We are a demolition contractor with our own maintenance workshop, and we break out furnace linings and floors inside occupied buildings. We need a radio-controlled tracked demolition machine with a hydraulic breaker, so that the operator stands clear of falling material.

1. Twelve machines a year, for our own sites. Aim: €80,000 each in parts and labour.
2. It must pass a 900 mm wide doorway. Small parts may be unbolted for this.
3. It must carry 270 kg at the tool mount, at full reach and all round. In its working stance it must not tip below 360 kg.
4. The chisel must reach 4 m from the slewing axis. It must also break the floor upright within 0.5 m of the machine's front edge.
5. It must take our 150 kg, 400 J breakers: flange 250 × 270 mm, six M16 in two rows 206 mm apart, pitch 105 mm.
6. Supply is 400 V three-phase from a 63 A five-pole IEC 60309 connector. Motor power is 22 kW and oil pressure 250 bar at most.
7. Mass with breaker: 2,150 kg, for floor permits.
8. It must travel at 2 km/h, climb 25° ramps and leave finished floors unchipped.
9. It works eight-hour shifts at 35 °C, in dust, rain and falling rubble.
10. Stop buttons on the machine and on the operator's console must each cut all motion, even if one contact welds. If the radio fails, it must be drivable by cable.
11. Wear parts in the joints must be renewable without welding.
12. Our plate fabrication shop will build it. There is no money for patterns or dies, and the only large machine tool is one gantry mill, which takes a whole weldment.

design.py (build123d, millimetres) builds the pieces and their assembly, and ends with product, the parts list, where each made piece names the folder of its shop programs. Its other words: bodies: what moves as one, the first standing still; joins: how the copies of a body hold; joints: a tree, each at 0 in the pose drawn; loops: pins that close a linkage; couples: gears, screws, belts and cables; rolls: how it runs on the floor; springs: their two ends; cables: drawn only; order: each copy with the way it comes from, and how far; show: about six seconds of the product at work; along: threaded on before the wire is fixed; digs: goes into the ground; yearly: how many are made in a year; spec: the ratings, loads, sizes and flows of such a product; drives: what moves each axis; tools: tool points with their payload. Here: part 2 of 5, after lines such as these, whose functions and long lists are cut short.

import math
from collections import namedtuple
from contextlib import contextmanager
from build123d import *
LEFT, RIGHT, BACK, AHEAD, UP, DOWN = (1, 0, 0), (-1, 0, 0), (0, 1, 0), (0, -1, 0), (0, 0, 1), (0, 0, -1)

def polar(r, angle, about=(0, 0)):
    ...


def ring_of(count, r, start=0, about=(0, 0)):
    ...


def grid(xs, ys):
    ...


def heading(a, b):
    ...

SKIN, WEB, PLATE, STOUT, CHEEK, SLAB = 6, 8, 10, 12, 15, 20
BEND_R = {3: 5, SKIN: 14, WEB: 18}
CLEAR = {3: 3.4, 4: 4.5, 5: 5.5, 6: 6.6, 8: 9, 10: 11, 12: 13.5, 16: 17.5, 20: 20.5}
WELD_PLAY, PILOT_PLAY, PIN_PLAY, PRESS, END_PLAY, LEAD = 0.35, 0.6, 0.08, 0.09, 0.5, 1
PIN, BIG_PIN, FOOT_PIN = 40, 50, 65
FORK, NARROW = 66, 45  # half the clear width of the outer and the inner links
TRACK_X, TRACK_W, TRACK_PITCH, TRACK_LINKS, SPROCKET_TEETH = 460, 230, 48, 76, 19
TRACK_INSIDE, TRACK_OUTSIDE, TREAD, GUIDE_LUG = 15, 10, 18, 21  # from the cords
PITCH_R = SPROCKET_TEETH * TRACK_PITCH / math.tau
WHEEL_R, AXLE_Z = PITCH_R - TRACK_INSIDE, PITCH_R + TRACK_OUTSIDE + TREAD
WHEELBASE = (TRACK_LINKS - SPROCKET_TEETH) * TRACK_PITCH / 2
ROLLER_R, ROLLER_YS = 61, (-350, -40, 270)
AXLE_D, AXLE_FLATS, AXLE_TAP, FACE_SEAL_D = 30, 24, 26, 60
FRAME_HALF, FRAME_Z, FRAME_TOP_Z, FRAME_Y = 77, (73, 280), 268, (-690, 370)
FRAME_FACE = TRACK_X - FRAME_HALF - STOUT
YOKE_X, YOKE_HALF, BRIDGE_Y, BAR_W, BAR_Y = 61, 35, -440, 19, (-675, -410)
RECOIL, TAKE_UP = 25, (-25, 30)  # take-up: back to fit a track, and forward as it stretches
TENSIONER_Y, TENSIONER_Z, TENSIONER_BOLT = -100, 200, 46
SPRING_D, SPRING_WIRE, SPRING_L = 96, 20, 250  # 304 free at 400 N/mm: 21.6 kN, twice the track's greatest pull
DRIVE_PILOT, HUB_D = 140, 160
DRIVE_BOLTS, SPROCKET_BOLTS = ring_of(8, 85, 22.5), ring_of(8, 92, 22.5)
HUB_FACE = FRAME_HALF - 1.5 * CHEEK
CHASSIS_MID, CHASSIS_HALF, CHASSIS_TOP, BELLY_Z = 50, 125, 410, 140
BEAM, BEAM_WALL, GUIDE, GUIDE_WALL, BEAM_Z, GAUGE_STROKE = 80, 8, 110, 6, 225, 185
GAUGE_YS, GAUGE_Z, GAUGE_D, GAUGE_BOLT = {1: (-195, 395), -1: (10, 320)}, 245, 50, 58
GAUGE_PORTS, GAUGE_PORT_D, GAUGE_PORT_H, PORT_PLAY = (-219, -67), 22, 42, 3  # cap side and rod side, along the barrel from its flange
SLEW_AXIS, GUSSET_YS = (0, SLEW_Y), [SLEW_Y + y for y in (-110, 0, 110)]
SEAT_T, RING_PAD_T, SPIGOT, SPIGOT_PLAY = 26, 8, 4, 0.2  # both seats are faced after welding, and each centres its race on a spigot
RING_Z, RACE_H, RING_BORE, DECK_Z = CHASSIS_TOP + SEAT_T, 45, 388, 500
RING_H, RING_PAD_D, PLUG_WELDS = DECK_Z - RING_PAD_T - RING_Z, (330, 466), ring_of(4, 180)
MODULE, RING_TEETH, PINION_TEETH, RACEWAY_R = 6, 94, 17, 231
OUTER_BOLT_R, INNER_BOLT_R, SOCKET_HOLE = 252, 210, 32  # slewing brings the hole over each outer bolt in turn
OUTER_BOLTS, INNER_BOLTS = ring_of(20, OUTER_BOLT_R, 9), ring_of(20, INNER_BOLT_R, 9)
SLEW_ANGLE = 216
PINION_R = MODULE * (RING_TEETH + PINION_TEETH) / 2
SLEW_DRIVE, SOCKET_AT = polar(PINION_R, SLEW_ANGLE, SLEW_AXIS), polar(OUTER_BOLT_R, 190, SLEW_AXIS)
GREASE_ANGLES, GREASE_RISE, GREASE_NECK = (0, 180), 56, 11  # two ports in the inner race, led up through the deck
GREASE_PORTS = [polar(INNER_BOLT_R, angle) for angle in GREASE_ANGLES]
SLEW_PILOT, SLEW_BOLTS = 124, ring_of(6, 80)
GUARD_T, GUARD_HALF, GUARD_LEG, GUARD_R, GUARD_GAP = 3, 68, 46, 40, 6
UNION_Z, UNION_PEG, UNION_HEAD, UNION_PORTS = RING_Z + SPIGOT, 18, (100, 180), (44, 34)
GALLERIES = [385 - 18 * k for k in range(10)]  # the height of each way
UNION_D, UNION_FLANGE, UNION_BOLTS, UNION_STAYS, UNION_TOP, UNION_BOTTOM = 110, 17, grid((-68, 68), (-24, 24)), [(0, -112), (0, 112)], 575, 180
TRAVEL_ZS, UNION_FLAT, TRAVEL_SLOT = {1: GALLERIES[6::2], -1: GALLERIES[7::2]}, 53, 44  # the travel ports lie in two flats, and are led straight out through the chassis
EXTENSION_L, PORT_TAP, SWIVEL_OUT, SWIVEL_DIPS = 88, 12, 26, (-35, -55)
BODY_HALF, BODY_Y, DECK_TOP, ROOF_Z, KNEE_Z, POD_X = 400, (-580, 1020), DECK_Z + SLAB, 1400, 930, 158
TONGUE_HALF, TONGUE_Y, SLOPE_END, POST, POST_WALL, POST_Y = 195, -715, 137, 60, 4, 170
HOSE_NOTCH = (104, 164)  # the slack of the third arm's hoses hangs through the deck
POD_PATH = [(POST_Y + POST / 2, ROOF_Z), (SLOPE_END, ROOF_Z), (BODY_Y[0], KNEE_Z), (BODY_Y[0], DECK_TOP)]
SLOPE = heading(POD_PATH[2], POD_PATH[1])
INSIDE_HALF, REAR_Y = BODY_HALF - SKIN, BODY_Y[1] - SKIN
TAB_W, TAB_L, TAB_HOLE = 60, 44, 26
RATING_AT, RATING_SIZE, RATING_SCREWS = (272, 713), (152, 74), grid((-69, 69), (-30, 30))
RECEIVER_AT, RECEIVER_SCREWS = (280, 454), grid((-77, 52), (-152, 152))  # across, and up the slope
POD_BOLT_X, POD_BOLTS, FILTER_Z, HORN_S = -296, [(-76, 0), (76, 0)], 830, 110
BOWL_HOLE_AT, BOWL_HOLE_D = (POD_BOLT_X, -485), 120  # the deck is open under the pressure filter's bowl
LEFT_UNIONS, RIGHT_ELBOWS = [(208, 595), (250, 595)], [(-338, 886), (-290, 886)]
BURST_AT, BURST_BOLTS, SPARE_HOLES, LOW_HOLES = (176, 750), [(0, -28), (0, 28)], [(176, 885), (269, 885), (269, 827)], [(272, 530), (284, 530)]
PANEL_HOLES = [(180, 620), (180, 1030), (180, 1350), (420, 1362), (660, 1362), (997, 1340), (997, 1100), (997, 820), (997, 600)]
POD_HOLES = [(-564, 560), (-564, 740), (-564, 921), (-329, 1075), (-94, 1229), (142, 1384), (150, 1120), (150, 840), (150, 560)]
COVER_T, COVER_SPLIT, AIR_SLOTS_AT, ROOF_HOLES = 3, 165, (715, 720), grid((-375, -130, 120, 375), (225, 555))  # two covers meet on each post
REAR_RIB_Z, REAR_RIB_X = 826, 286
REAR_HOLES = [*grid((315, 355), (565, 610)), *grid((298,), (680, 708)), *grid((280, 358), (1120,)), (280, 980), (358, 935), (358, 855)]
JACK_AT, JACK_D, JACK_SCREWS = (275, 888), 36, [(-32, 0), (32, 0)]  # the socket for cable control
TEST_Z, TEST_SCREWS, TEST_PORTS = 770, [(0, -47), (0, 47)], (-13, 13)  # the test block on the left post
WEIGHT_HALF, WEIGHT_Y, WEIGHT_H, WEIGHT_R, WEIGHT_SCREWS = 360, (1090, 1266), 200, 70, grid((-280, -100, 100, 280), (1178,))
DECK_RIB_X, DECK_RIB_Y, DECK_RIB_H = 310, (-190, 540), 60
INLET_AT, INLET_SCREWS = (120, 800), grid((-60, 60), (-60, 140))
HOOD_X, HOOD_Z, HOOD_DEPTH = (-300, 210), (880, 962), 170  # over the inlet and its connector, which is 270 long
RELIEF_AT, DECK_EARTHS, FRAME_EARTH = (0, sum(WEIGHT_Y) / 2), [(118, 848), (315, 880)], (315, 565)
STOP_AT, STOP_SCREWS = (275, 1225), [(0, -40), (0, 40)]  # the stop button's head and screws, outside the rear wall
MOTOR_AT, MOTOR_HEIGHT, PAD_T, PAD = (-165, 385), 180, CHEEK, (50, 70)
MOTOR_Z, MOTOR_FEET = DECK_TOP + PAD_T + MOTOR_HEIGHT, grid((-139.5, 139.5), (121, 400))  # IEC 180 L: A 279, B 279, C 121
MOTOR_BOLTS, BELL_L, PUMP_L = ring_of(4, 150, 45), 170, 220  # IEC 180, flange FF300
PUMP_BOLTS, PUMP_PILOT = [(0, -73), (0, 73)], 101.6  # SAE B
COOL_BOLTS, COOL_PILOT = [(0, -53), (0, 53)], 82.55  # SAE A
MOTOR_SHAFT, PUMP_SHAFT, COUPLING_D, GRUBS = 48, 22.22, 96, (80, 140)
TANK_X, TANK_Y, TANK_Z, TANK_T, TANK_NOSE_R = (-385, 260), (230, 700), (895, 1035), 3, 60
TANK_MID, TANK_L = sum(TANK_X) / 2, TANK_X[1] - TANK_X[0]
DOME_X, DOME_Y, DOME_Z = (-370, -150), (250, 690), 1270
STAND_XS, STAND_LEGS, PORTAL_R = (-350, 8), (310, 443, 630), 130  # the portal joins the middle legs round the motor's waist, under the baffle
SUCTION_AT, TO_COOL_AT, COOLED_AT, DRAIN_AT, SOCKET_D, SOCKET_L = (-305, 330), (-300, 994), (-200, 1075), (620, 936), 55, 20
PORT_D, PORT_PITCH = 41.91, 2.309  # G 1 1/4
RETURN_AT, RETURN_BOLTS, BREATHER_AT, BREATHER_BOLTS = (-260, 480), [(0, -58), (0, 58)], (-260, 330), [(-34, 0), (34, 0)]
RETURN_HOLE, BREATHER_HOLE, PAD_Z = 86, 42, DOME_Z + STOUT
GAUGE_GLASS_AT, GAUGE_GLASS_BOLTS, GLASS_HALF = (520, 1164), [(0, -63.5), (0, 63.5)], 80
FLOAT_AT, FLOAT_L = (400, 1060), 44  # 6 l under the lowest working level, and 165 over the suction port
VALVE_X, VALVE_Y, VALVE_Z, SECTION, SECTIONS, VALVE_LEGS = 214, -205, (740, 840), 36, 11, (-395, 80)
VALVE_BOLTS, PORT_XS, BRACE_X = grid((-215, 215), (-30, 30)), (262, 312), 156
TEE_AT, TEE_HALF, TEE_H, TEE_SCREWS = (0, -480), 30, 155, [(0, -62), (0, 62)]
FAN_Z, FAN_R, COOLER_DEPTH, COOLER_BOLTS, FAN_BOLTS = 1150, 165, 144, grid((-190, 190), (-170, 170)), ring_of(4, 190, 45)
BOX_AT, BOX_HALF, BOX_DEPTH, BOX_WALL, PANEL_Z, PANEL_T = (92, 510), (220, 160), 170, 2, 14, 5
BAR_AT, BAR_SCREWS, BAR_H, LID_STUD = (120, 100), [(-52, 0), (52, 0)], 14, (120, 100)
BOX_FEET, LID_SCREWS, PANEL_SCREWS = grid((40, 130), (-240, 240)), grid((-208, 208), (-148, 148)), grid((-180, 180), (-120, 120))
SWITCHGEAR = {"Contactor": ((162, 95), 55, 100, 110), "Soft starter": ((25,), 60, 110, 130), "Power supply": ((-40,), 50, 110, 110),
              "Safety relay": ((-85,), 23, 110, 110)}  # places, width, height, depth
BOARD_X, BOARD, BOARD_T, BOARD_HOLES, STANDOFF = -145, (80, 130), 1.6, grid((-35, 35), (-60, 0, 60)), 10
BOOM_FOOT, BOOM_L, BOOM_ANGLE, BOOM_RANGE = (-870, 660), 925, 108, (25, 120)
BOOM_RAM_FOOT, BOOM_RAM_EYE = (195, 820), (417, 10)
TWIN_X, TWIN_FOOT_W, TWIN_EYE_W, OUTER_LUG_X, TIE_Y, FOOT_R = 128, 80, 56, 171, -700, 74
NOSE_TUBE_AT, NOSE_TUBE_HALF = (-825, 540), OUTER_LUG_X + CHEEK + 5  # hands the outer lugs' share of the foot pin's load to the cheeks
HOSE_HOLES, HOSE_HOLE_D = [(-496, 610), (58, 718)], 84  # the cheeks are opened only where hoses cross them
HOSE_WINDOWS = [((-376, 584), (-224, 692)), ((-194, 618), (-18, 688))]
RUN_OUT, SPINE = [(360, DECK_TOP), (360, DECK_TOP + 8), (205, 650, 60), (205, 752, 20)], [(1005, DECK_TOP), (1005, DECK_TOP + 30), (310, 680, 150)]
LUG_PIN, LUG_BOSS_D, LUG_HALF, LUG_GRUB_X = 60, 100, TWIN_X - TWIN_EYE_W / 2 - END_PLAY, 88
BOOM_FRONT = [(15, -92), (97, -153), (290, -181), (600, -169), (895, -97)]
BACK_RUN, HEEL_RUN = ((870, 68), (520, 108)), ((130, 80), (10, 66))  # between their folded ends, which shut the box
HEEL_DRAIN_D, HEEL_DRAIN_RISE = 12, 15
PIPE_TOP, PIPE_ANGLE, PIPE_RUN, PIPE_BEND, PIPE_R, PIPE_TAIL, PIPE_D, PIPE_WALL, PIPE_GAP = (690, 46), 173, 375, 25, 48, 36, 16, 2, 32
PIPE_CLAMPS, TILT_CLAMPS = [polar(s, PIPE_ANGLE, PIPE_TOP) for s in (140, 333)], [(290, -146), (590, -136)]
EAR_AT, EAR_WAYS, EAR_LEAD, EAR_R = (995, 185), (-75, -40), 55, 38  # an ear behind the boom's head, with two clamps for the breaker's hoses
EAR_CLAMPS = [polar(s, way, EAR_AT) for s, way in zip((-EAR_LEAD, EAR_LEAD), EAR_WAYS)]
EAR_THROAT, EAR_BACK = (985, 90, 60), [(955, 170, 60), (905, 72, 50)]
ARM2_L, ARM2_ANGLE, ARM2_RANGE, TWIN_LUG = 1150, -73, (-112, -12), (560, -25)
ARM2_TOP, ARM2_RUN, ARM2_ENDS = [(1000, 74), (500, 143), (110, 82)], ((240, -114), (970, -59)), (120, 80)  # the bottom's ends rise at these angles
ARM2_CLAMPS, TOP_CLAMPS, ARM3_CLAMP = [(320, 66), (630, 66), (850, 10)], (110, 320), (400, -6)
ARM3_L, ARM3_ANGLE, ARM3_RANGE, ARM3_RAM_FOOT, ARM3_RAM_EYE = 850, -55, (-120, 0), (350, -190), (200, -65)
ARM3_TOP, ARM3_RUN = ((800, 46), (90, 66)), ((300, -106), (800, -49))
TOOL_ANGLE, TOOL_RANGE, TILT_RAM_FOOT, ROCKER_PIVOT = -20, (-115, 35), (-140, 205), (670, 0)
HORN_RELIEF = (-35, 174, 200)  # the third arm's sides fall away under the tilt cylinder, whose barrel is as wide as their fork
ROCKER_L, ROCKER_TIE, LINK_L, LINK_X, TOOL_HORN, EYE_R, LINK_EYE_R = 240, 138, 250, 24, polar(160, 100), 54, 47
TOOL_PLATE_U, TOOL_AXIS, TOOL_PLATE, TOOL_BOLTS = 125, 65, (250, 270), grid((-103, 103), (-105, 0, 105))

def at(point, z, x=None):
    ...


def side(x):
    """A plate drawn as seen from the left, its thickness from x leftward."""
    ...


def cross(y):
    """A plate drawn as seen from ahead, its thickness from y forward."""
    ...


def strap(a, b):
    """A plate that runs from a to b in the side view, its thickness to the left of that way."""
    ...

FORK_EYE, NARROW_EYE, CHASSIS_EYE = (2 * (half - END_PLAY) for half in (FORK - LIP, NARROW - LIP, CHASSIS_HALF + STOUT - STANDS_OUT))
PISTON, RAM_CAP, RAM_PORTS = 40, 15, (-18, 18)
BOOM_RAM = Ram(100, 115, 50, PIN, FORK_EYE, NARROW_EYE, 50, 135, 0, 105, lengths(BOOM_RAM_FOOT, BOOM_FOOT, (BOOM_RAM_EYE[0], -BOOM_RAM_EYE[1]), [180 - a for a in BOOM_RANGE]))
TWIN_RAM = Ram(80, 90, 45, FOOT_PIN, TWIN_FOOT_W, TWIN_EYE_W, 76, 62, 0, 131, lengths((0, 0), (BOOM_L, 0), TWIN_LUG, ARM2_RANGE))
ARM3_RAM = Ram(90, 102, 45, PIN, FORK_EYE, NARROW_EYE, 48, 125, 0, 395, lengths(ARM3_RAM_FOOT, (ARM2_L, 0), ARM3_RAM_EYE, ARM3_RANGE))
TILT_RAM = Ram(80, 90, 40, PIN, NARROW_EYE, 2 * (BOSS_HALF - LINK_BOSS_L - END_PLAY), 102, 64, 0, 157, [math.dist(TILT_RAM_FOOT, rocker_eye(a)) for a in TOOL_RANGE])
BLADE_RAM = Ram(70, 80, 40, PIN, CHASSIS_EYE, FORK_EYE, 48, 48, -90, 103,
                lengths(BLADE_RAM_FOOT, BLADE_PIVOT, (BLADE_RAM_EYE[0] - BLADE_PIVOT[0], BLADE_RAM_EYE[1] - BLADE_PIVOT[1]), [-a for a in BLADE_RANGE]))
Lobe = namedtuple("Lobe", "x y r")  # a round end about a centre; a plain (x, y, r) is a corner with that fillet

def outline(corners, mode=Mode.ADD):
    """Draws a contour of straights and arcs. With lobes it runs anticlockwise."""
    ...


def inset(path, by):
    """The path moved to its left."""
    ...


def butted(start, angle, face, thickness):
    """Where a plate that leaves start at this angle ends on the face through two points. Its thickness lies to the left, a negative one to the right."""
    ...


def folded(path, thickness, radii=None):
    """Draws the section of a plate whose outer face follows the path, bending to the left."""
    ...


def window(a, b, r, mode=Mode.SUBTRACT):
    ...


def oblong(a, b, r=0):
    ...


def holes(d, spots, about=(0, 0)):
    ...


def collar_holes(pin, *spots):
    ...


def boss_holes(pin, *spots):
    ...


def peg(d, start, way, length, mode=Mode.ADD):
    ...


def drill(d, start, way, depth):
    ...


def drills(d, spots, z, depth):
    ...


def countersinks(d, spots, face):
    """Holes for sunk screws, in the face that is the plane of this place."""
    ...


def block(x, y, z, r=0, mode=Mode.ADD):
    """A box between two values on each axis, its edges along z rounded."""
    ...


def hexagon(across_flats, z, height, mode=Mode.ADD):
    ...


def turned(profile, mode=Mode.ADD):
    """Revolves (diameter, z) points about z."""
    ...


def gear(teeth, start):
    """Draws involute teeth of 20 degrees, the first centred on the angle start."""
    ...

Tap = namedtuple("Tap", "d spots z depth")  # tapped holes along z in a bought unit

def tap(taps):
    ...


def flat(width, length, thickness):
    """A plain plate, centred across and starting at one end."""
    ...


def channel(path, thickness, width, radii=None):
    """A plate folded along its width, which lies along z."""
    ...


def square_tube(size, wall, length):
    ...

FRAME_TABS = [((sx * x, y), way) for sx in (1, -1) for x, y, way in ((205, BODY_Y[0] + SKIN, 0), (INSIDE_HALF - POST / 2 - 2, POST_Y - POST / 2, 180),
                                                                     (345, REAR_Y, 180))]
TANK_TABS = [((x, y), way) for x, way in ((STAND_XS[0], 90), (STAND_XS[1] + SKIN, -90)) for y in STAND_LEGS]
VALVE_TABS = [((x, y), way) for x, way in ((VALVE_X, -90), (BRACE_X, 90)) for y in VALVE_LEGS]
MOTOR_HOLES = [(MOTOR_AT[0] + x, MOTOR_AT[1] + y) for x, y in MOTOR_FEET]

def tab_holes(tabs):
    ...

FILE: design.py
def make_deck():
    half = [(TONGUE_HALF, TONGUE_Y, 6), (TONGUE_HALF, BODY_Y[0], 10), (BODY_HALF, BODY_Y[0]), (BODY_HALF, BODY_Y[1]),
            (WEIGHT_HALF, BODY_Y[1], 10), (WEIGHT_HALF, WEIGHT_Y[1], WEIGHT_R)]
    with BuildPart() as p:
        with BuildSketch():
            outline(half + [(-c[0], *c[1:]) for c in half[::-1]])
            window((HOSE_NOTCH[0], TONGUE_Y - 30), (HOSE_NOTCH[1], BODY_Y[0] - 8), 25)
            holes(CLEAR[12], INNER_BOLTS + GREASE_PORTS, SLEW_AXIS)
            holes(SOCKET_HOLE, [SOCKET_AT])
            holes(BOWL_HOLE_D, [BOWL_HOLE_AT])
            with Locations(SLEW_AXIS):
                RectangleRounded(UNION_HEAD[0] + 6, UNION_HEAD[1] + 6, 12, mode=Mode.SUBTRACT)
            holes(UNION_PEG, UNION_STAYS, SLEW_AXIS)
            holes(SLEW_PILOT + 4, [SLEW_DRIVE])  # the drive is shifted on its screws to set the backlash
            holes(12, SLEW_BOLTS, SLEW_DRIVE)
            holes(12, MOTOR_HOLES)
            holes(10, tab_holes(FRAME_TABS + TANK_TABS + VALVE_TABS))
            holes(8, BOX_FEET, BOX_AT)
            holes(8, TEE_SCREWS, TEE_AT)
            holes(8, DECK_EARTHS)
        extrude(amount=SLAB)
        countersinks(12, WEIGHT_SCREWS, Rot(0, 180, 0))
    return p.part


def make_ring_pad():
    """About its face on the deck, under which it hangs."""
    (inner, outer), spigot = RING_PAD_D, RING_BORE - SPIGOT_PLAY
    with BuildPart() as p:
        turned([(inner, 0), (outer, 0), (outer, RING_PAD_T), (spigot, RING_PAD_T), (spigot, RING_PAD_T + SPIGOT), (inner, RING_PAD_T + SPIGOT)])
        drills(CLEAR[12], INNER_BOLTS + GREASE_PORTS, 0, RING_PAD_T)
        drills(CLEAR[8], PLUG_WELDS, 0, RING_PAD_T + SPIGOT)
    return p.part


def make_deck_rib():
    (a, b), low = DECK_RIB_Y, DECK_Z - DECK_RIB_H
    with BuildPart() as p:
        with BuildSketch():
            outline([(a, DECK_Z), (a, DECK_Z - 30), (a + 80, low, 60), (b - 260, low, 200), (b, DECK_Z - 10), (b, DECK_Z)])
        extrude(amount=CHEEK)
    return p.part


WEIGHT_TAP = 30


def make_counterweight():
    with BuildPart() as p:
        with BuildSketch():
            outline([(-WEIGHT_HALF, WEIGHT_Y[0], 15), (WEIGHT_HALF, WEIGHT_Y[0], 15), (WEIGHT_HALF, WEIGHT_Y[1], WEIGHT_R), (-WEIGHT_HALF, WEIGHT_Y[1], WEIGHT_R)])
        extrude(amount=WEIGHT_H)
        for spots, z, way in ((WEIGHT_SCREWS, 0, 1), ([RELIEF_AT], WEIGHT_H, -1)):
            drills(12, spots, z, way * WEIGHT_TAP)
            drills(10.2, spots, z, way * (WEIGHT_TAP + 6))
    return p.part


GUARD_PATH = [(GUARD_LEG, GUARD_HALF), (-GUARD_HALF, GUARD_HALF), (-GUARD_HALF, -GUARD_HALF), (GUARD_LEG, -GUARD_HALF)]


def make_pinion_guard():
    return channel(GUARD_PATH, GUARD_T, DECK_Z - RING_Z, [GUARD_R] * 2)


def make_guard_floor():
    with BuildPart() as p:
        with BuildSketch():
            outline([(*c, r) for c, r in zip(inset(GUARD_PATH, GUARD_T), (0, GUARD_R, GUARD_R, 0))])
            holes(MODULE * (RING_TEETH + 2) + 2 * GUARD_GAP, [(PINION_R, 0)])
        extrude(amount=GUARD_T)
    return p.part


def nose():
    """The front of a cheek or a lug: round the foot pin, astride the nose tube, and on to the deck."""
    front, rear, top = NOSE_TUBE_AT[0] - BEAM / 2, NOSE_TUBE_AT[0] + BEAM / 2, NOSE_TUBE_AT[1] + BEAM / 2
    return [Lobe(*BOOM_FOOT, FOOT_R), (front - 10, DECK_TOP), (front, DECK_TOP), (front, top, 2 * BEAM_WALL), (rear, top, 2 * BEAM_WALL), (rear, DECK_TOP)]


def turret_side(tail):
    with BuildPart() as p:
        with BuildSketch():
            outline([*nose(), *tail, Lobe(*BOOM_RAM_FOOT, 58), (-640, 750, 600)])
            collar_holes(FOOT_PIN, BOOM_FOOT)
            collar_holes(PIN, BOOM_RAM_FOOT)
            holes(HOSE_HOLE_D, HOSE_HOLES)
            for corners in HOSE_WINDOWS:
                window(*corners, 30)
        extrude(amount=CHEEK)
    return p.part


def make_turret_cheek():
    """The right one, which runs out under the bell housing."""
    return turret_side(RUN_OUT)


def make_long_cheek():
    """The left one, which runs on beside the motor as the spine of the deck's tail."""
    return turret_side(SPINE)


def make_outer_lug():
    with BuildPart() as p:
        with BuildSketch():
            outline([*nose(), (BODY_Y[0] - 12, DECK_TOP), (BODY_Y[0] - 12, DECK_TOP + 6), (TONGUE_Y + 40, DECK_TOP + 30, 150)])
            collar_holes(FOOT_PIN, BOOM_FOOT)
        extrude(amount=CHEEK)
    return p.part


def make_nose_tube():
    return square_tube(BEAM, BEAM_WALL, 2 * NOSE_TUBE_HALF)


def make_turret_tie():
    return flat(2 * FORK, 120, CHEEK)


def make_foot_tab():
    with BuildPart() as p:
        with BuildSketch():
            outline([(-TAB_W / 2, 0), (TAB_W / 2, 0), (TAB_W / 2, TAB_L - 1, 10), (-TAB_W / 2, TAB_L - 1, 10)])
            holes(CLEAR[10], [(0, TAB_HOLE)])
        extrude(amount=CHEEK)
    return p.part


POD_W, POD_MID = BODY_HALF - POD_X, (BODY_HALF + POD_X) / 2
FRONT_FACE, SLOPE_FACE = cross(BODY_Y[0]), strap(POD_PATH[2], POD_PATH[1])


def pod_front(sx, front, slope):
    """front, slope: (diameter, spots, about) on the upright face and on the sloping one."""
    own = side(sx * POD_MID).inverse()
    with BuildPart() as p:
        with BuildSketch():
            folded(POD_PATH, SKIN)
        extrude(amount=POD_W / 2, both=True)
        for face, patterns in ((FRONT_FACE, front), (SLOPE_FACE, slope)):
            for d, spots, about in patterns:
                with Locations(*[own * face * Pos(about[0] + x, about[1] + y, -SKIN / 2) for x, y in spots]):
                    Cylinder(d / 2, SKIN + 1, mode=Mode.SUBTRACT)
    return p.part


def make_left_pod_front():
    return pod_front(1, [(4, RATING_SCREWS, RATING_AT), (CLEAR[20], LEFT_UNIONS, (0, 0)), (CLEAR[8], BURST_BOLTS, BURST_AT), (CLEAR[8], SPARE_HOLES, (0, 0)),
                         (CLEAR[6], LOW_HOLES, (0, 0))], [(CLEAR[6], RECEIVER_SCREWS, RECEIVER_AT)])


def make_right_pod_front():
    return pod_front(-1, [(CLEAR[10], POD_BOLTS, (POD_BOLT_X, FILTER_Z)), (CLEAR[20], RIGHT_ELBOWS, (0, 0)), (CLEAR[8], [(-x, z) for x, z in SPARE_HOLES[:1]], (0, 0))],
                     [(CLEAR[10], POD_BOLTS, (POD_BOLT_X, HORN_S))])


def pod_edge():
    """The inside of a pod front, from its upper bend down to the deck."""
    _, top, knee, foot = inset(POD_PATH, SKIN)
    return [(*top, BEND_R[SKIN]), (*knee, BEND_R[SKIN]), foot]


def make_side_frame():
    _, _, knee, foot = inset(POD_PATH, SKIN + 20)
    mullion, rail = (POST_Y - POST / 2 - 4, POST_Y + POST / 2 + 4), ROOF_Z - 66
    under_slope = (mullion[0], knee[1] + (mullion[0] - knee[0]) * math.tan(math.radians(SLOPE)), 8)
    with BuildPart() as p:
        with BuildSketch():
            outline([*pod_edge(), foot, (*knee, 20), under_slope, (mullion[0], DECK_TOP), (mullion[1], DECK_TOP), (mullion[1], rail, 15),
                     (BODY_Y[1] - 46, rail, 15), (BODY_Y[1] - 46, DECK_TOP), (BODY_Y[1], DECK_TOP), (BODY_Y[1], ROOF_Z - SKIN)])
            holes(5, PANEL_HOLES + POD_HOLES)
        extrude(amount=SKIN)
    return p.part


def make_pod_web():
    _, _, knee, foot = inset(POD_PATH, SKIN + 90)
    top, end = pod_edge()[0], POST_Y - POST / 2
    rise = math.tan(math.radians(SLOPE))
    with BuildPart() as p:
        with BuildSketch():
            outline([(top[0] - 20, top[1] - 20 * rise), *pod_edge()[1:], foot, (*knee, 60), (end, knee[1] + (end - knee[0]) * rise), (end, top[1] - 20 * rise)])
        extrude(amount=SKIN)
    return p.part


def make_post():
    """Both are tapped for the test block."""
    with BuildPart() as p:
        add(square_tube(POST, POST_WALL, ROOF_Z - SKIN - POST - DECK_TOP))
        for x, z in TEST_SCREWS:
            drill(5, (x, -POST / 2, TEST_Z + z - DECK_TOP), BACK, POST_WALL)
    return p.part


def make_cross_bar():
    with BuildPart() as p:
        add(square_tube(POST, POST_WALL, 2 * INSIDE_HALF))
        drill(CLEAR[8], (-POST / 2, 0, INSIDE_HALF), LEFT, POST_WALL)
    return p.part


def make_roof():
    front = POD_PATH[0][0]
    with BuildPart() as p:
        with BuildSketch():
            oblong((-BODY_HALF, front), (BODY_HALF, BODY_Y[1]))
            window((150, front + 50), (355, front + 330), 25)
            window((-355, front + 50), (90, front + 330), 25)
            holes(6, ROOF_HOLES)
        extrude(amount=SKIN)
    return p.part


def make_roof_cover():
    """Comes off to reach the return filter and the filler."""
    with BuildPart() as p:
        with BuildSketch():
            oblong((-390, 205), (390, 575), 10)
            holes(CLEAR[6], ROOF_HOLES)
        extrude(amount=SKIN)
    return p.part


def make_side_cover():
    """Its slots let cooling air in, and keep rubble out."""
    with BuildPart() as p:
        with BuildSketch():
            oblong((COVER_SPLIT + 1, DECK_TOP + 2), (BODY_Y[1] - 4, ROOF_Z - 14), 10)
            holes(CLEAR[5], PANEL_HOLES)
            with Locations(AIR_SLOTS_AT), GridLocations(168, 20, 3, 15):
                SlotOverall(152, 11, mode=Mode.SUBTRACT)
        extrude(amount=COVER_T)
    return p.part


def make_pod_cover():
    _, top, knee, foot = inset(POD_PATH, 2)
    low, end = DECK_TOP + 2, COVER_SPLIT - 1
    with BuildPart() as p:
        with BuildSketch():
            outline([(*top, 18), (*knee, 18), (foot[0], low), (end, low), (end, top[1])])
            holes(CLEAR[5], POD_HOLES)
        extrude(amount=COVER_T)
    return p.part


def make_rear_wall():
    with BuildPart() as p:
        with BuildSketch():
            oblong((-INSIDE_HALF, DECK_TOP), (INSIDE_HALF, ROOF_Z - SKIN))
            holes(CLEAR[8], REAR_HOLES)
            holes(JACK_D + 1, [JACK_AT])
            holes(6, JACK_SCREWS, JACK_AT)
            with Locations((0, FAN_Z), (MOTOR_AT[0], MOTOR_Z)), GridLocations(168, 20, 2, 15):
                SlotOverall(152, 11, mode=Mode.SUBTRACT)
            holes(CLEAR[8], COOLER_BOLTS, (0, FAN_Z))
            holes(40, [INLET_AT])
            holes(6, INLET_SCREWS, INLET_AT)
            holes(24, [STOP_AT])
            holes(6, STOP_SCREWS, STOP_AT)
        extrude(amount=SKIN)
    return p.part


def make_rear_rib():
    return flat(INSIDE_HALF - REAR_RIB_X, 34, SKIN)


HOOD_PATH = [(HOOD_X[1], HOOD_Z[0]), (HOOD_X[1], HOOD_Z[1]), (HOOD_X[0], HOOD_Z[1]), (HOOD_X[0], HOOD_Z[0])]


def make_inlet_hood():
    """Keeps falling rubble off the inlet. The counterweight below stands further out than both."""
    return channel(HOOD_PATH, SKIN, HOOD_DEPTH)


def make_rating_plate():
    with BuildPart() as p:
        with BuildSketch():
            RectangleRounded(*RATING_SIZE, 4)
            holes(CLEAR[4], RATING_SCREWS)
        extrude(amount=1.5)
    return p.part


# ---------------------------------------------------------------- tank, stands and panel

TANK_PATH = [(TANK_Y[0], TANK_Z[1] - SKIN), (TANK_Y[0], TANK_Z[0]), (TANK_Y[1], TANK_Z[0]), (TANK_Y[1], TANK_Z[1] - SKIN)]
TANK_RADII = [TANK_NOSE_R, BEND_R[TANK_T]]
DOME_PATH = [(DOME_Y[1], TANK_Z[1]), (DOME_Y[1], DOME_Z), (DOME_Y[0], DOME_Z), (DOME_Y[0], TANK_Z[1])]
DOME_RADII, DOME_MID = [BEND_R[TANK_T]] * 2, sum(DOME_X) / 2


def make_tank_trough():
    with BuildPart() as p:
        with BuildSketch():
            folded(TANK_PATH, TANK_T, TANK_RADII)
        extrude(amount=TANK_L / 2, both=True)
        drill(SOCKET_D + WELD_PLAY, (SUCTION_AT[1], TANK_Z[0], SUCTION_AT[0] - TANK_MID), BACK, TANK_T)
        drill(SOCKET_D + WELD_PLAY, (TANK_Y[0], TO_COOL_AT[1], TO_COOL_AT[0] - TANK_MID), LEFT, TANK_T)
    return p.part


def make_dome_shell():
    with BuildPart() as p:
        add(channel(DOME_PATH, TANK_T, DOME_X[1] - DOME_X[0]))
        drill(SOCKET_D + WELD_PLAY, (DOME_Y[1], COOLED_AT[1], COOLED_AT[0] - DOME_MID), RIGHT, TANK_T)
        for d, (x, y) in ((RETURN_HOLE, RETURN_AT), (BREATHER_HOLE, BREATHER_AT)):
            drill(d, (y, DOME_Z, x - DOME_MID), AHEAD, TANK_T)
    return p.part


def tank_wall(path, radii, thickness, *patterns):
    """patterns: (diameter, spots, about)"""
    with BuildPart() as p:
        with BuildSketch():
            outline([(*c, r) for c, r in zip(inset(path, TANK_T), [0, *radii, 0])])
            for pattern in patterns:
                holes(*pattern)
        extrude(amount=thickness)
    return p.part


def make_tank_end():
    return tank_wall(TANK_PATH, TANK_RADII, SKIN)


def make_tank_drain_end():
    return tank_wall(TANK_PATH, TANK_RADII, SKIN, (SOCKET_D + WELD_PLAY, [DRAIN_AT]))


def make_dome_end():
    return tank_wall(DOME_PATH, DOME_RADII, SKIN)


def make_dome_gauge_end():
    return tank_wall(DOME_PATH, DOME_RADII, PLATE, (10, GAUGE_GLASS_BOLTS, GAUGE_GLASS_AT), (20, [FLOAT_AT]))


BAFFLE_L = 500


def make_tank_baffle():
    """Sends the returning oil round the tank's far end before it reaches the pumps."""
    return flat(BAFFLE_L, TANK_Z[1] - TANK_Z[0] - SKIN - TANK_T - 10, TANK_T)


def make_tank_lid():
    with BuildPart() as p:
        with BuildSketch():
            oblong((TANK_X[0], TANK_Y[0]), (TANK_X[1], TANK_Y[1]), 3)
            window((DOME_X[0] + 16, DOME_Y[0] + 12), (DOME_X[1] - 20, DOME_Y[1] - 12), 20)
        extrude(amount=SKIN)
    return p.part


def make_tank_pad():
    """Welded on the dome, so that no screw reaches the oil."""
    with BuildPart() as p:
        with BuildSketch():
            outline([Lobe(*RETURN_AT, 74), Lobe(*BREATHER_AT, 48)])
            holes(RETURN_HOLE, [RETURN_AT])
            holes(8, RETURN_BOLTS, RETURN_AT)
            holes(BREATHER_HOLE, [BREATHER_AT])
            holes(6, BREATHER_BOLTS, BREATHER_AT)
        extrude(amount=STOUT)
    return p.part


def make_tank_socket():
    with BuildPart() as p:
        turned([(PORT_D + 2 * LEAD, -TANK_T), (SOCKET_D - 1, -TANK_T), (SOCKET_D, 0.5 - TANK_T), (SOCKET_D, 0), (SOCKET_D + 8, 0), (SOCKET_D + 8, SOCKET_L - LEAD),
                (SOCKET_D + 6, SOCKET_L), (PORT_D + 2 * LEAD, SOCKET_L), (PORT_D, SOCKET_L - LEAD), (PORT_D, LEAD - TANK_T)])
    return p.part


def arch(legs, crown, top):
    """Draws a stand on legs, each as wide as a foot tab."""
    half = TAB_W / 2
    openings = [corner for a, b in zip(legs, legs[1:]) for corner in ((a + half, DECK_TOP), (a + half, crown, 30), (b - half, crown, 30), (b - half, DECK_TOP))]
    outline([(legs[0] - half, DECK_TOP), *openings, (legs[-1] + half, DECK_TOP), *top])

def make_tank_stand():
    with BuildPart() as p:
        with BuildSketch():
            rear = TANK_Y[1] - BEND_R[TANK_T] - TANK_T
            arch(STAND_LEGS, 790, [(STAND_LEGS[-1] + TAB_W / 2, 820, 60), (rear, TANK_Z[0] - 10), (rear, TANK_Z[0]), (STAND_LEGS[0] - TAB_W / 2, TANK_Z[0])])
        extrude(amount=SKIN)
    return p.part


def make_tank_portal():
    """Holds the tank against swaying sideways."""
    x = MOTOR_AT[0]
    with BuildPart() as p:
        with BuildSketch():
            oblong((STAND_XS[0] + SKIN, DECK_TOP), (STAND_XS[1], TANK_Z[0]))
            holes(2 * PORTAL_R, [(x, MOTOR_Z)])
            window((x - PORTAL_R, DECK_TOP), (x + PORTAL_R, MOTOR_Z), 0)
        extrude(amount=PLATE)
    return p.part


def make_valve_stand():
    with BuildPart() as p:
        with BuildSketch():
            arch(VALVE_LEGS, VALVE_Z[0] - 5, [(VALVE_LEGS[1] + TAB_W / 2, VALVE_Z[0], 30), (35, VALVE_Z[1] + 5, 15), (VALVE_LEGS[0] - 50, VALVE_Z[1] + 5, 15),
                                              (VALVE_LEGS[0] - 50, VALVE_Z[0] - 5, 15), (VALVE_LEGS[0] - TAB_W / 2, VALVE_Z[0] - 35, 15)])
            holes(CLEAR[10], VALVE_BOLTS, (VALVE_Y, sum(VALVE_Z) / 2))
        extrude(amount=PLATE)
    return p.part


def make_valve_brace():
    """Stands behind a leg of the valve stand, on a foot tab of its own."""
    x = VALVE_X - PLATE
    with BuildPart() as p:
        with BuildSketch():
            outline([(BRACE_X, DECK_TOP), (x, DECK_TOP), (x, VALVE_Z[0] + 50), (x - 10, VALVE_Z[0] + 50), (BRACE_X, DECK_TOP + 100, 100)])
        extrude(amount=PLATE)
    return p.part


def make_motor_pad():
    with BuildPart() as p:
        with BuildSketch():
            RectangleRounded(*PAD, 6)
            holes(CLEAR[12], [(0, 0)])
        extrude(amount=PAD_T)
    return p.part


def gear_screws(unit):
    xs, _, height, _ = SWITCHGEAR[unit]
    return grid(xs, (-height / 2 - 10, height / 2 + 10))


def make_panel():
    with BuildPart() as p:
        with BuildSketch():
            RectangleRounded(386, 266, 6)
            holes(CLEAR[6], PANEL_SCREWS)
            holes(5, [s for unit in SWITCHGEAR for s in gear_screws(unit)])
            holes(5, BAR_SCREWS, BAR_AT)
            holes(3, BOARD_HOLES, (BOARD_X, 0))
        extrude(amount=PANEL_T)
    return p.part


def make_relay_board():
    with BuildPart() as p:
        with BuildSketch():
            Rectangle(*BOARD)
            holes(3.2, BOARD_HOLES)
        extrude(amount=BOARD_T)
    return p.part


# ---------------------------------------------------------------- boom

# Back and heel are folded square and butt on the front plate, as bulkheads at the head and on both sides of the cylinder's rod
FRONT_INSIDE, BACK_FOLD, HEEL_FOLD = inset(BOOM_FRONT, WEB), heading(*BACK_RUN) + 90, heading(*HEEL_RUN) + 90
BOOM_BACK = [butted(BACK_RUN[0], BACK_FOLD, FRONT_INSIDE[3:], -SKIN), *BACK_RUN, butted(BACK_RUN[1], BACK_FOLD, FRONT_INSIDE[2:4], SKIN)]
BOOM_HEEL = [butted(HEEL_RUN[0], HEEL_FOLD, FRONT_INSIDE[1:3], -SKIN), *HEEL_RUN]


def boom_side(clamps, ear=()):
    with BuildPart() as p:
        with BuildSketch():
            outline([Lobe(0, 0, 72), (95, -160, 60), (290, -188, 300), (600, -176, 300), (905, -102, 40), Lobe(BOOM_L, 0, 70), *ear, (430, 125, 300)])
            boss_holes(FOOT_PIN, (0, 0))
            boss_holes(BIG_PIN, (BOOM_L, 0))
            collar_holes(PIN, BOOM_RAM_EYE)
            holes(8, clamps)
        extrude(amount=PLATE)
    return p.part


def make_left_boom_side():
    return boom_side(PIPE_CLAMPS)


def make_right_boom_side():
    return boom_side(TILT_CLAMPS + EAR_CLAMPS, [EAR_THROAT, *[Lobe(*point, EAR_R) for point in EAR_CLAMPS[::-1]], *EAR_BACK])


def make_boom_front():
    return channel(BOOM_FRONT, WEB, 2 * NARROW)


def make_boom_back():
    return channel(BOOM_BACK, SKIN, 2 * NARROW)


def make_boom_heel():
    """Its hole drains the pocket round the rod when the boom is lowered."""
    with BuildPart() as p:
        add(channel(BOOM_HEEL, SKIN, 2 * NARROW))
        drill(HEEL_DRAIN_D, (*polar(-HEEL_DRAIN_RISE, HEEL_FOLD, BOOM_HEEL[0]), 0), (*polar(1, HEEL_FOLD - 90), 0), SKIN)
    return p.part


PIPE_KNEE = polar(PIPE_R, PIPE_BEND - 90, (PIPE_RUN, PIPE_R))
PIPE_END = polar(PIPE_TAIL, PIPE_BEND, PIPE_KNEE)


def make_boom_pipe():
    with BuildPart() as p:
        with BuildLine() as path:
            Line((0, 0), (PIPE_RUN, 0))
            TangentArc((PIPE_RUN, 0), PIPE_KNEE, tangent=(1, 0))
            Line(PIPE_KNEE, PIPE_END)
        with BuildSketch(Plane.YZ):
            Circle(PIPE_D / 2)
            Circle(PIPE_D / 2 - PIPE_WALL, mode=Mode.SUBTRACT)
        sweep(path=path.line)
    return p.part


# ---------------------------------------------------------------- outer arm and tool linkage

# Each bottom plate is folded up to its top plate as a bulkhead. The second arm's box is shut at both ends, and vents through its clamps' tapped holes
TOP_INSIDE = inset(ARM2_TOP, WEB)
ARM2_BOTTOM = [butted(ARM2_RUN[0], ARM2_ENDS[0], TOP_INSIDE[1:], -SKIN), *ARM2_RUN, butted(ARM2_RUN[1], ARM2_ENDS[1], TOP_INSIDE[:2], SKIN)]
ARM3_BOTTOM = [butted(ARM3_RUN[0], heading(*ARM3_RUN) + 90, inset(ARM3_TOP, WEB), -SKIN), *ARM3_RUN]


def make_second_arm_side():
    with BuildPart() as p:
        with BuildSketch():
            outline([Lobe(0, 0, 72), (240, -122, 80), Lobe(*ARM3_RAM_FOOT, 58), (440, -122, 100), Lobe(ARM2_L, 0, 68), (500, 151, 300)])
            collar_holes(BIG_PIN, (0, 0), (ARM2_L, 0))
            holes(LUG_BOSS_D + WELD_PLAY, [TWIN_LUG])
            collar_holes(PIN, ARM3_RAM_FOOT)
            holes(8, ARM2_CLAMPS)
        extrude(amount=WEB)
    return p.part


TOP_SEATS = [strap(ARM2_TOP[1], ARM2_TOP[0]) * Pos(0, s) for s in TOP_CLAMPS]


def make_second_arm_top():
    with BuildPart() as p:
        add(channel(ARM2_TOP, WEB, 2 * FORK))
        with Locations(*[side(0).inverse() * seat * Pos(0, 0, -WEB / 2) for seat in TOP_SEATS]):
            Cylinder(4, WEB + 1, mode=Mode.SUBTRACT)
    return p.part


def make_second_arm_bottom():
    return channel(ARM2_BOTTOM, SKIN, 2 * FORK)


def make_third_arm_side():
    with BuildPart() as p:
        with BuildSketch():
            outline([Lobe(0, 0, 65), Lobe(*ARM3_RAM_EYE, 60), Lobe(ARM3_L, 0, 52), (240, 72, 150), HORN_RELIEF, Lobe(*TILT_RAM_FOOT, 60)])
            boss_holes(BIG_PIN, (0, 0))
            boss_holes(PIN, ROCKER_PIVOT, (ARM3_L, 0))
            collar_holes(PIN, ARM3_RAM_EYE, TILT_RAM_FOOT)
            holes(8, [ARM3_CLAMP])
        extrude(amount=WEB)
    return p.part


def make_third_arm_top():
    return flat(2 * NARROW, math.dist(*ARM3_TOP), WEB)


def make_third_arm_bottom():
    return channel(ARM3_BOTTOM, SKIN, 2 * NARROW)


def make_rocker_side():
    with BuildPart() as p:
        with BuildSketch():
            outline([Lobe(0, 0, EYE_R), Lobe(ROCKER_L, 0, EYE_R)])
            collar_holes(PIN, (0, 0), (ROCKER_L, 0))
        extrude(amount=PLATE)
    return p.part


def make_rocker_tie():
    return flat(2 * FORK, 28, PLATE)


def make_link_side():
    with BuildPart() as p:
        with BuildSketch():
            outline([Lobe(0, 0, LINK_EYE_R), (LINK_L / 2, -22, 250), Lobe(LINK_L, 0, LINK_EYE_R), (LINK_L / 2, 22, 250)])
            boss_holes(PIN, (0, 0), (LINK_L, 0))
        extrude(amount=CHEEK)
    return p.part


def make_link_web():
    return flat(2 * LINK_X, LINK_L - 140, STOUT)


def make_tool_cheek():
    low, high = (TOOL_AXIS + way * (TOOL_PLATE[1] / 2 - 10) for way in (-1, 1))
    with BuildPart() as p:
        with BuildSketch():
            outline([Lobe(0, 0, EYE_R), (TOOL_PLATE_U, low), (TOOL_PLATE_U, high), Lobe(*TOOL_HORN, EYE_R)])
            collar_holes(PIN, (0, 0), TOOL_HORN)
        extrude(amount=PLATE)
    return p.part


def make_tool_plate():
    with BuildPart() as p:
        with BuildSketch():
            RectangleRounded(*TOOL_PLATE, 20)
            holes(CLEAR[16], TOOL_BOLTS)
        extrude(amount=CHEEK)
    return p.part


# ---------------------------------------------------------------- bought cylinders

def ram_eye(pin, width, z):
    """An eye with its grease nipple; a wide one has two, which lean toward the barrel."""
    peg(1.8 * pin, (-width / 2, 0, z), LEFT, width)
    for x, way in ((-80, (0, 1, 1.5)), (80, (0, 1, 1.5))) if width > FORK_EYE else ((0, BACK),):
        peg(11, (x, 0, z), way, 0.9 * pin + 4)
        peg(6.5, (x, 0, z), way, 0.9 * pin + 12)


def barrel(ram):
    closed, stroke = min(ram.span), max(ram.span) - min(ram.span)
    gland, out = closed - ram.nose, (*polar(1, 90 + ram.clock), 0)
    pipe = polar(ram.tube / 2 + 10, 90 + ram.clock)
    with BuildPart() as p:
        turned([(0, ram.neck), (ram.tube - 8, ram.neck), (ram.tube, ram.neck + 4), (ram.tube, gland - 34), (ram.tube - 3, gland - 32), (ram.tube, gland - 30),
                (ram.tube, gland - 10), (ram.tube - 16, gland - 8), (ram.tube - 16, gland), (0, gland)])
        ram_eye(ram.pin, ram.foot_w, 0)
        block((-26, 26), (-24, 24), (ram.pin / 2, ram.neck), 10)
        with Locations(Rot(0, 0, ram.clock) * Pos(0, ram.tube / 2 + 8, ram.valve)):
            Box(40, 36, 70)
        peg(12, (*pipe, ram.neck + 34), UP, gland - ram.neck - 84)
        for z in (ram.neck + 34, gland - 50):
            peg(24, (0, 0, z), out, ram.tube / 2 + 22)
        drill(ram.bore, (0, 0, ram.neck + RAM_CAP), UP, stroke + PISTON)
        drill(ram.rod + 0.1, (0, 0, ram.neck + RAM_CAP), UP, gland)
        drill(ram.pin, (-ram.foot_w / 2, 0, 0), LEFT, ram.foot_w)
    return p.part


def piston_rod(ram, pin=PIN):
    """About its eye, the piston toward -z."""
    end = ram.neck + RAM_CAP - min(ram.span)
    with BuildPart() as p:
        peg(ram.rod, (0, 0, end), UP, -end)
        peg(ram.bore - 0.1, (0, 0, end), UP, PISTON)
        ram_eye(pin, ram.eye_w, 0)
        drill(pin, (-ram.eye_w / 2, 0, 0), LEFT, ram.eye_w)
    return p.part


def make_boom_barrel():
    return barrel(BOOM_RAM)


def make_boom_rod():
    return piston_rod(BOOM_RAM)


def make_twin_barrel():
    return barrel(TWIN_RAM)


def make_twin_rod():
    return piston_rod(TWIN_RAM, LUG_PIN)


def make_third_arm_barrel():
    return barrel(ARM3_RAM)


def make_third_arm_rod():
    return piston_rod(ARM3_RAM)


def make_tilt_barrel():
    return barrel(TILT_RAM)


def make_tilt_rod():
    return piston_rod(TILT_RAM)


def make_blade_barrel():
    return barrel(BLADE_RAM)


def make_blade_rod():
    return piston_rod(BLADE_RAM)


GAUGE_REACH, GAUGE_STUD = FRAME_FACE - CHASSIS_HALF - STOUT, 33


def make_gauge_barrel():
    # Both port bosses stand on top. One opens into the cap; a pipe leads from the other into the head, beyond the piston's stroke
    with BuildPart() as p:
        peg(GAUGE_D, (0, 0, -GAUGE_STROKE - 45), UP, GAUGE_STROKE + 45)
        block((-28, 28), (-GAUGE_BOLT - 13, GAUGE_BOLT + 13), (0, CHEEK), 12)
        peg(44, (0, 0, 0), UP, 22)
        for z in GAUGE_PORTS:
            peg(GAUGE_PORT_D, (0, 0, z), BACK, GAUGE_PORT_H)
        peg(10, (0, GAUGE_D / 2 + 7, 0), DOWN, -GAUGE_PORTS[1])
        drills(CLEAR[10], [(0, -GAUGE_BOLT), (0, GAUGE_BOLT)], 0, CHEEK)
        drill(40, (0, 0, 0), DOWN, GAUGE_STROKE + 30)
        drill(28.1, (0, 0, 0), UP, 22)
    return p.part


def make_gauge_rod():
    with BuildPart() as p:
        turned([(0, -30), (39.9, -30), (39.9, 0), (28, 0), (28, GAUGE_REACH - 24), (46, GAUGE_REACH - 24), (46, GAUGE_REACH), (16, GAUGE_REACH),
                (16, GAUGE_REACH + GAUGE_STUD - 1), (14, GAUGE_REACH + GAUGE_STUD), (0, GAUGE_REACH + GAUGE_STUD)])
    return p.part


# ---------------------------------------------------------------- bought undercarriage

def on_track(s):
    """The place s along the cords from the top of the sprocket: x along them, z outward."""
    arc, s = math.pi * PITCH_R, s % (TRACK_LINKS * TRACK_PITCH)
    if s < arc:
        angle, centre = 90 - math.degrees(s / PITCH_R), WHEELBASE
    elif s < arc + WHEELBASE:
        angle, centre = -90, WHEELBASE + arc - s
    elif s < 2 * arc + WHEELBASE:
        angle, centre = -90 - math.degrees((s - arc - WHEELBASE) / PITCH_R), 0
    else:
        angle, centre = 90, s - 2 * arc - WHEELBASE
    return at((*polar(PITCH_R, angle, (centre, 0)), 0), (*polar(1, angle), 0), (*polar(1, angle - 90), 0))


def track_loop(r, mode=Mode.ADD):
    outline([Lobe(0, 0, r), Lobe(WHEELBASE, 0, r)], mode)


def tread_lug(hand):
    with BuildPart() as p:
        for z, half, edge in ((TRACK_OUTSIDE - 5, 34, TRACK_W / 2 - 0.5), (TRACK_OUTSIDE + TREAD + 1, 23, TRACK_W / 2 - 6)):
            crest = [(-6, 10), (-6, 50), (6, 72), (6, edge)]
            with BuildSketch(Plane.XY.offset(z)):
                outline([(x - half, hand * y) for x, y in crest] + [(x + half, hand * y) for x, y in crest[::-1]])
        loft()
    return p.part


def make_rubber_track():
    links = [k * TRACK_PITCH for k in range(TRACK_LINKS)]
    with BuildPart() as p:
        with BuildSketch():
            track_loop(PITCH_R + TRACK_OUTSIDE)
            track_loop(WHEEL_R, Mode.SUBTRACT)
        extrude(amount=TRACK_W / 2, both=True)
        lugs = [tread_lug(1), tread_lug(-1)]
        add([on_track(s) * lugs[k % 2] for k, s in enumerate(links)])
        with BuildSketch():
            track_loop(AXLE_Z + 20)
            track_loop(AXLE_Z, Mode.SUBTRACT)
        extrude(amount=TRACK_W / 2, both=True, mode=Mode.SUBTRACT)
        with Locations(*[on_track(s + TRACK_PITCH / 2) * Pos(0, y, -TRACK_INSIDE - GUIDE_LUG / 2 + 2) for s in links for y in (-23, 23)]):
            Box(26, 18, GUIDE_LUG + 4)
        with Locations(*[on_track(s) * Pos(0, 0, -7) for s in links]):
            Box(32, 26, 26, mode=Mode.SUBTRACT)
    return p.part


DRIVE_TAPS, HUB_TAPS = [Tap(10, DRIVE_BOLTS, 0, 22)], [Tap(10, SPROCKET_BOLTS, HUB_FACE, -18)]


def make_travel_motor():
    with BuildPart() as p:
        turned([(0, -75), (DRIVE_PILOT - 10, -75), (DRIVE_PILOT, -27), (DRIVE_PILOT, 0), (198, 0), (198, 26), (120, 26), (120, 80), (130, 80), (130, 100), (0, 100)])
        block((-50, 50), (-40, 40), (-110, -75), 10)
        tap(DRIVE_TAPS)
    return p.part


def make_travel_hub():
    with BuildPart() as p:
        turned([(120.1, 27), (HUB_D + 10, 27), (HUB_D + 10, HUB_FACE - 18), (208, HUB_FACE - 18), (208, HUB_FACE), (HUB_D, HUB_FACE), (HUB_D, 145), (HUB_D - 12, 153),
                (110, 153), (104, 159), (0, 159), (0, 100.5), (131, 100.5), (131, 79.5), (120.1, 79.5)])
        drills(14, ring_of(3, 36), 159, -4)
        tap(HUB_TAPS)
    return p.part


def wheel(half_profile):
    """A wheel about its middle plane, from the rim outward to one face."""
    face = half_profile[-1][1]
    half = [*half_profile, (FACE_SEAL_D + 1, face), (FACE_SEAL_D + 1, face - 7.5), (AXLE_D + 0.1, face - 7.5)]
    with BuildPart() as p:
        turned(half + [(d, -z) for d, z in half[::-1]])
    return p.part


def axle_taps(half):
    return [Tap(12, [(0, 0)], way * half, -way * AXLE_TAP) for way in (1, -1)]


def wheel_axle(half):
    """With the housings of its two face seals, and flats at its ends."""
    shoulder = half - WEB - END_PLAY
    with BuildPart() as p:
        peg(AXLE_D, (0, 0, -half), UP, 2 * half)
        block((-AXLE_FLATS / 2, AXLE_FLATS / 2), (-AXLE_D, AXLE_D), (-half, half), mode=Mode.INTERSECT)
        peg(AXLE_D, (0, 0, -shoulder), UP, 2 * shoulder)
        for way in (1, -1):
            peg(FACE_SEAL_D, (0, 0, way * shoulder), (0, 0, -way), 8.5)
        tap(axle_taps(half))
    return p.part


def make_roller():
    d, face = 2 * ROLLER_R, FRAME_HALF - WEB - 2
    return wheel([(d - 2 * GUIDE_LUG - 6, 36), (d, 36), (d, face - 2), (d - 4, face)])


def make_roller_axle():
    return wheel_axle(FRAME_HALF)


def make_idler():
    d = 2 * WHEEL_R
    return wheel([(d, 10), (d - 4, 12), (d - 2 * GUIDE_LUG - 8, 12), (d - 2 * GUIDE_LUG - 8, 20), (80, 20), (74, YOKE_X - WEB - 2)])


def make_idler_axle():
    return wheel_axle(YOKE_X)


# Tensioner, along z from the frame's wall: grease drives the barrel off the ram, and the barrel carries the spring, caged by the plunger
TENSIONER_L, RAM_D = TENSIONER_Y - BRIDGE_Y, 36
BARREL_Z, SPRING_Z, RAM_TIP, CAGE_Z = CHEEK - TAKE_UP[0], TENSIONER_L - CHEEK - SPRING_L, 115, 160
TENSIONER_TAPS, PLUNGER_TAPS = [Tap(8, [(-TENSIONER_BOLT, 0), (TENSIONER_BOLT, 0)], 0, CHEEK)], [Tap(12, [(0, 0)], TENSIONER_L, -26)]


def make_tensioner_ram():
    with BuildPart() as p:
        block((-56, 56), (-30, 30), (0, CHEEK), 14)
        peg(RAM_D - 0.1, (0, 0, 0), UP, RAM_TIP)
        peg(26, (0, 0, 0), DOWN, 120)
        hexagon(22, -160, 40)
        peg(9, (0, 0, -160), DOWN, 14)
        tap(TENSIONER_TAPS)
    return p.part


def make_tensioner():
    with BuildPart() as p:
        peg(54, (0, 0, BARREL_Z), UP, CAGE_Z + RECOIL + PISTON + 25 - BARREL_Z)
        peg(SPRING_D, (0, 0, SPRING_Z), DOWN, CHEEK)
        drill(RAM_D, (0, 0, BARREL_Z), UP, RAM_TIP - TAKE_UP[0] - BARREL_Z)
        drill(RAM_D, (0, 0, CAGE_Z), UP, RECOIL + PISTON)
        drill(28.1, (0, 0, CAGE_Z), UP, SPRING_L)
    return p.part


def make_tensioner_plunger():
    foot, seat = CAGE_Z + RECOIL, TENSIONER_L - CHEEK
    with BuildPart() as p:
        turned([(0, foot), (RAM_D - 0.1, foot), (RAM_D - 0.1, foot + PISTON), (28, foot + PISTON), (28, seat), (SPRING_D, seat), (SPRING_D, TENSIONER_L),
                (0, TENSIONER_L)])
        tap(PLUNGER_TAPS)
    return p.part


def make_recoil_spring():
    with BuildPart() as p:
        peg(SPRING_D, (0, 0, 0), UP, SPRING_L)
        drill(SPRING_D - 2 * SPRING_WIRE, (0, 0, 0), UP, SPRING_L)
    return p.part


# ---------------------------------------------------------------- bought slew parts

RACE_TAPS, NIPPLE_TAP = [Tap(12, INNER_BOLTS, RING_H, -28)], 8
SLEW_RISE, BALLS_Z = RING_H - RACE_H, RING_H / 2


def make_outer_race():
    d = 2 * RACEWAY_R
    with BuildPart() as p:
        with BuildSketch():
            gear(RING_TEETH, SLEW_ANGLE + 180 / RING_TEETH)
            holes(CLEAR[12], OUTER_BOLTS)
            holes(d + SPIGOT_PLAY, [(0, 0)])
        extrude(amount=RACE_H)
        turned([(d - 2, BALLS_Z - 11.2), (d + 20.4, BALLS_Z), (d - 2, BALLS_Z + 11.2)], Mode.SUBTRACT)
    return p.part


def make_inner_race():
    d = 2 * RACEWAY_R
    with BuildPart() as p:
        turned([(RING_BORE, SLEW_RISE), (d, SLEW_RISE), (d, BALLS_Z - 10), (d + 20, BALLS_Z), (d, BALLS_Z + 10), (d, RACE_H + 1), (d + 12, RACE_H + 1),
                (d + 12, RACE_H + 4), (d, RACE_H + 6), (d, RING_H), (RING_BORE, RING_H)])
        tap(RACE_TAPS)
        drills(10, GREASE_PORTS, RING_H, -NIPPLE_TAP)
        drills(5, GREASE_PORTS, RING_H, BALLS_Z - RING_H - 3)
        for port, angle in zip(GREASE_PORTS, GREASE_ANGLES):
            drill(4, (*port, BALLS_Z), (*polar(1, angle), 0), 40)
    return p.part


EXTENSION_MOUTH = at((8, 0, GREASE_RISE - 8), LEFT)


def make_grease_extension():
    with BuildPart() as p:
        peg(10, (0, 0, 0), DOWN, NIPPLE_TAP - 2)
        peg(GREASE_NECK, (0, 0, 0), UP, GREASE_RISE - 16)
        block((-8, 8), (-7, 7), (GREASE_RISE - 16, GREASE_RISE), 2)
        drill(4, (0, 0, 2 - NIPPLE_TAP), UP, GREASE_RISE)
        drill(10, EXTENSION_MOUTH.position, RIGHT, NIPPLE_TAP)
    return p.part


def make_slew_motor():
    with BuildPart() as p:
        turned([(45.1, -30), (SLEW_PILOT, -30), (SLEW_PILOT, 0), (190, 0), (190, 15), (130, 15), (130, 100), (136, 100), (136, 150), (104, 160), (104, 250), (90, 260),
                (0, 260), (0, 40.5), (60.2, 40.5), (60.2, 19.5), (45.1, 19.5)])
        block((-30, 30), (30, 66), (185, 245), 6)
        drills(CLEAR[12], SLEW_BOLTS, 0, 15)
    return p.part


def make_slew_pinion():
    low = RING_Z + 5 - DECK_TOP
    with BuildPart() as p:
        with BuildSketch(Plane.XY.offset(low)):
            gear(PINION_TEETH, SLEW_ANGLE - 180)
        extrude(amount=RACE_H - 3)
        peg(45, (0, 0, low), UP, 20 - low)
        peg(60, (0, 0, 20), UP, 20)
    return p.part


STAY_Z = DECK_Z - UNION_Z - 1
UNION_TAPS = [Tap(10, UNION_STAYS, STAY_Z, -16)]
TRAVEL_PORTS = [((sx * UNION_FLAT, 0, z - UNION_Z), (-sx, 0, 0)) for sx, zs in TRAVEL_ZS.items() for z in zs]


def make_union_body():
    low = UNION_BOTTOM - UNION_Z
    with BuildPart() as p:
        turned([(0, low), (UNION_D, low), (UNION_D, 0), (174, 0), (174, UNION_FLANGE), (100, UNION_FLANGE), (100, 40), (70.1, 40), (70.1, low + 30.5),
                (80.2, low + 30.5), (80.2, low + 14.5), (0, low + 14.5)])
        drills(CLEAR[10], UNION_BOLTS, 0, UNION_FLANGE)
        for sx in (1, -1):
            block(sorted((sx * UNION_FLAT, sx * UNION_D)), (-UNION_D, UNION_D), (low, GALLERIES[5] - UNION_Z), mode=Mode.SUBTRACT)
        for mouth, way in TRAVEL_PORTS:
            drill(20, mouth, way, PORT_TAP + 2)
    return p.part


def make_port_extension():
    """Screws into the union and ends in a 24 degree cone, ISO 8434-1."""
    with BuildPart() as p:
        turned([(0, -PORT_TAP), (20, -PORT_TAP), (20, 0), (26, 0), (26, 4), (20, 4), (20, EXTENSION_L + PORT_TAP), (0, EXTENSION_L + PORT_TAP)])
        hexagon(24, EXTENSION_L - 24, 20)
        drills(10, [(0, 0)], -PORT_TAP, EXTENSION_L + 2 * PORT_TAP)
    return p.part


def make_swivel_elbow():
    with BuildPart() as p:
        hexagon(24, 0, PORT_TAP + 3)
        block((-11, 11), (-11, 11), (PORT_TAP + 3, SWIVEL_OUT + 11), 5)
        peg(20, (0, 0, SWIVEL_OUT), LEFT, ELBOW_REACH)
        drill(20, (0, 0, 0), UP, PORT_TAP)
    return p.part


def make_union_spindle():
    low, (across, along) = UNION_BOTTOM - UNION_Z, UNION_HEAD
    with BuildPart() as p:
        turned([(0, low + 15), (80, low + 15), (80, low + 30), (70, low + 30), (70, 40.5), (100, 40.5), (100, STAY_Z), (0, STAY_Z)])
        block((-across / 2, across / 2), (-along / 2, along / 2), (STAY_Z - 16, UNION_TOP - UNION_Z), 10)
        block((-20, 20), (UNION_STAYS[0][1] - 14, UNION_STAYS[1][1] + 14), (STAY_Z - 16, STAY_Z), 10)
        tap(UNION_TAPS)
    return p.part


# ---------------------------------------------------------------- bought power pack, along z from the motor's flange

BELL_TAPS, PUMP_TAPS, MOTOR_FLANGE = [Tap(12, PUMP_BOLTS, BELL_L, -18)], [Tap(10, COOL_BOLTS, PUMP_L, -24)], 20
MOTOR_KEY, PUMP_KEY = ((-7, 7), (-MOTOR_SHAFT / 2 - 3.5, 0)), ((-3.175, 3.175), (-PUMP_SHAFT / 2 - 2.8, 0))
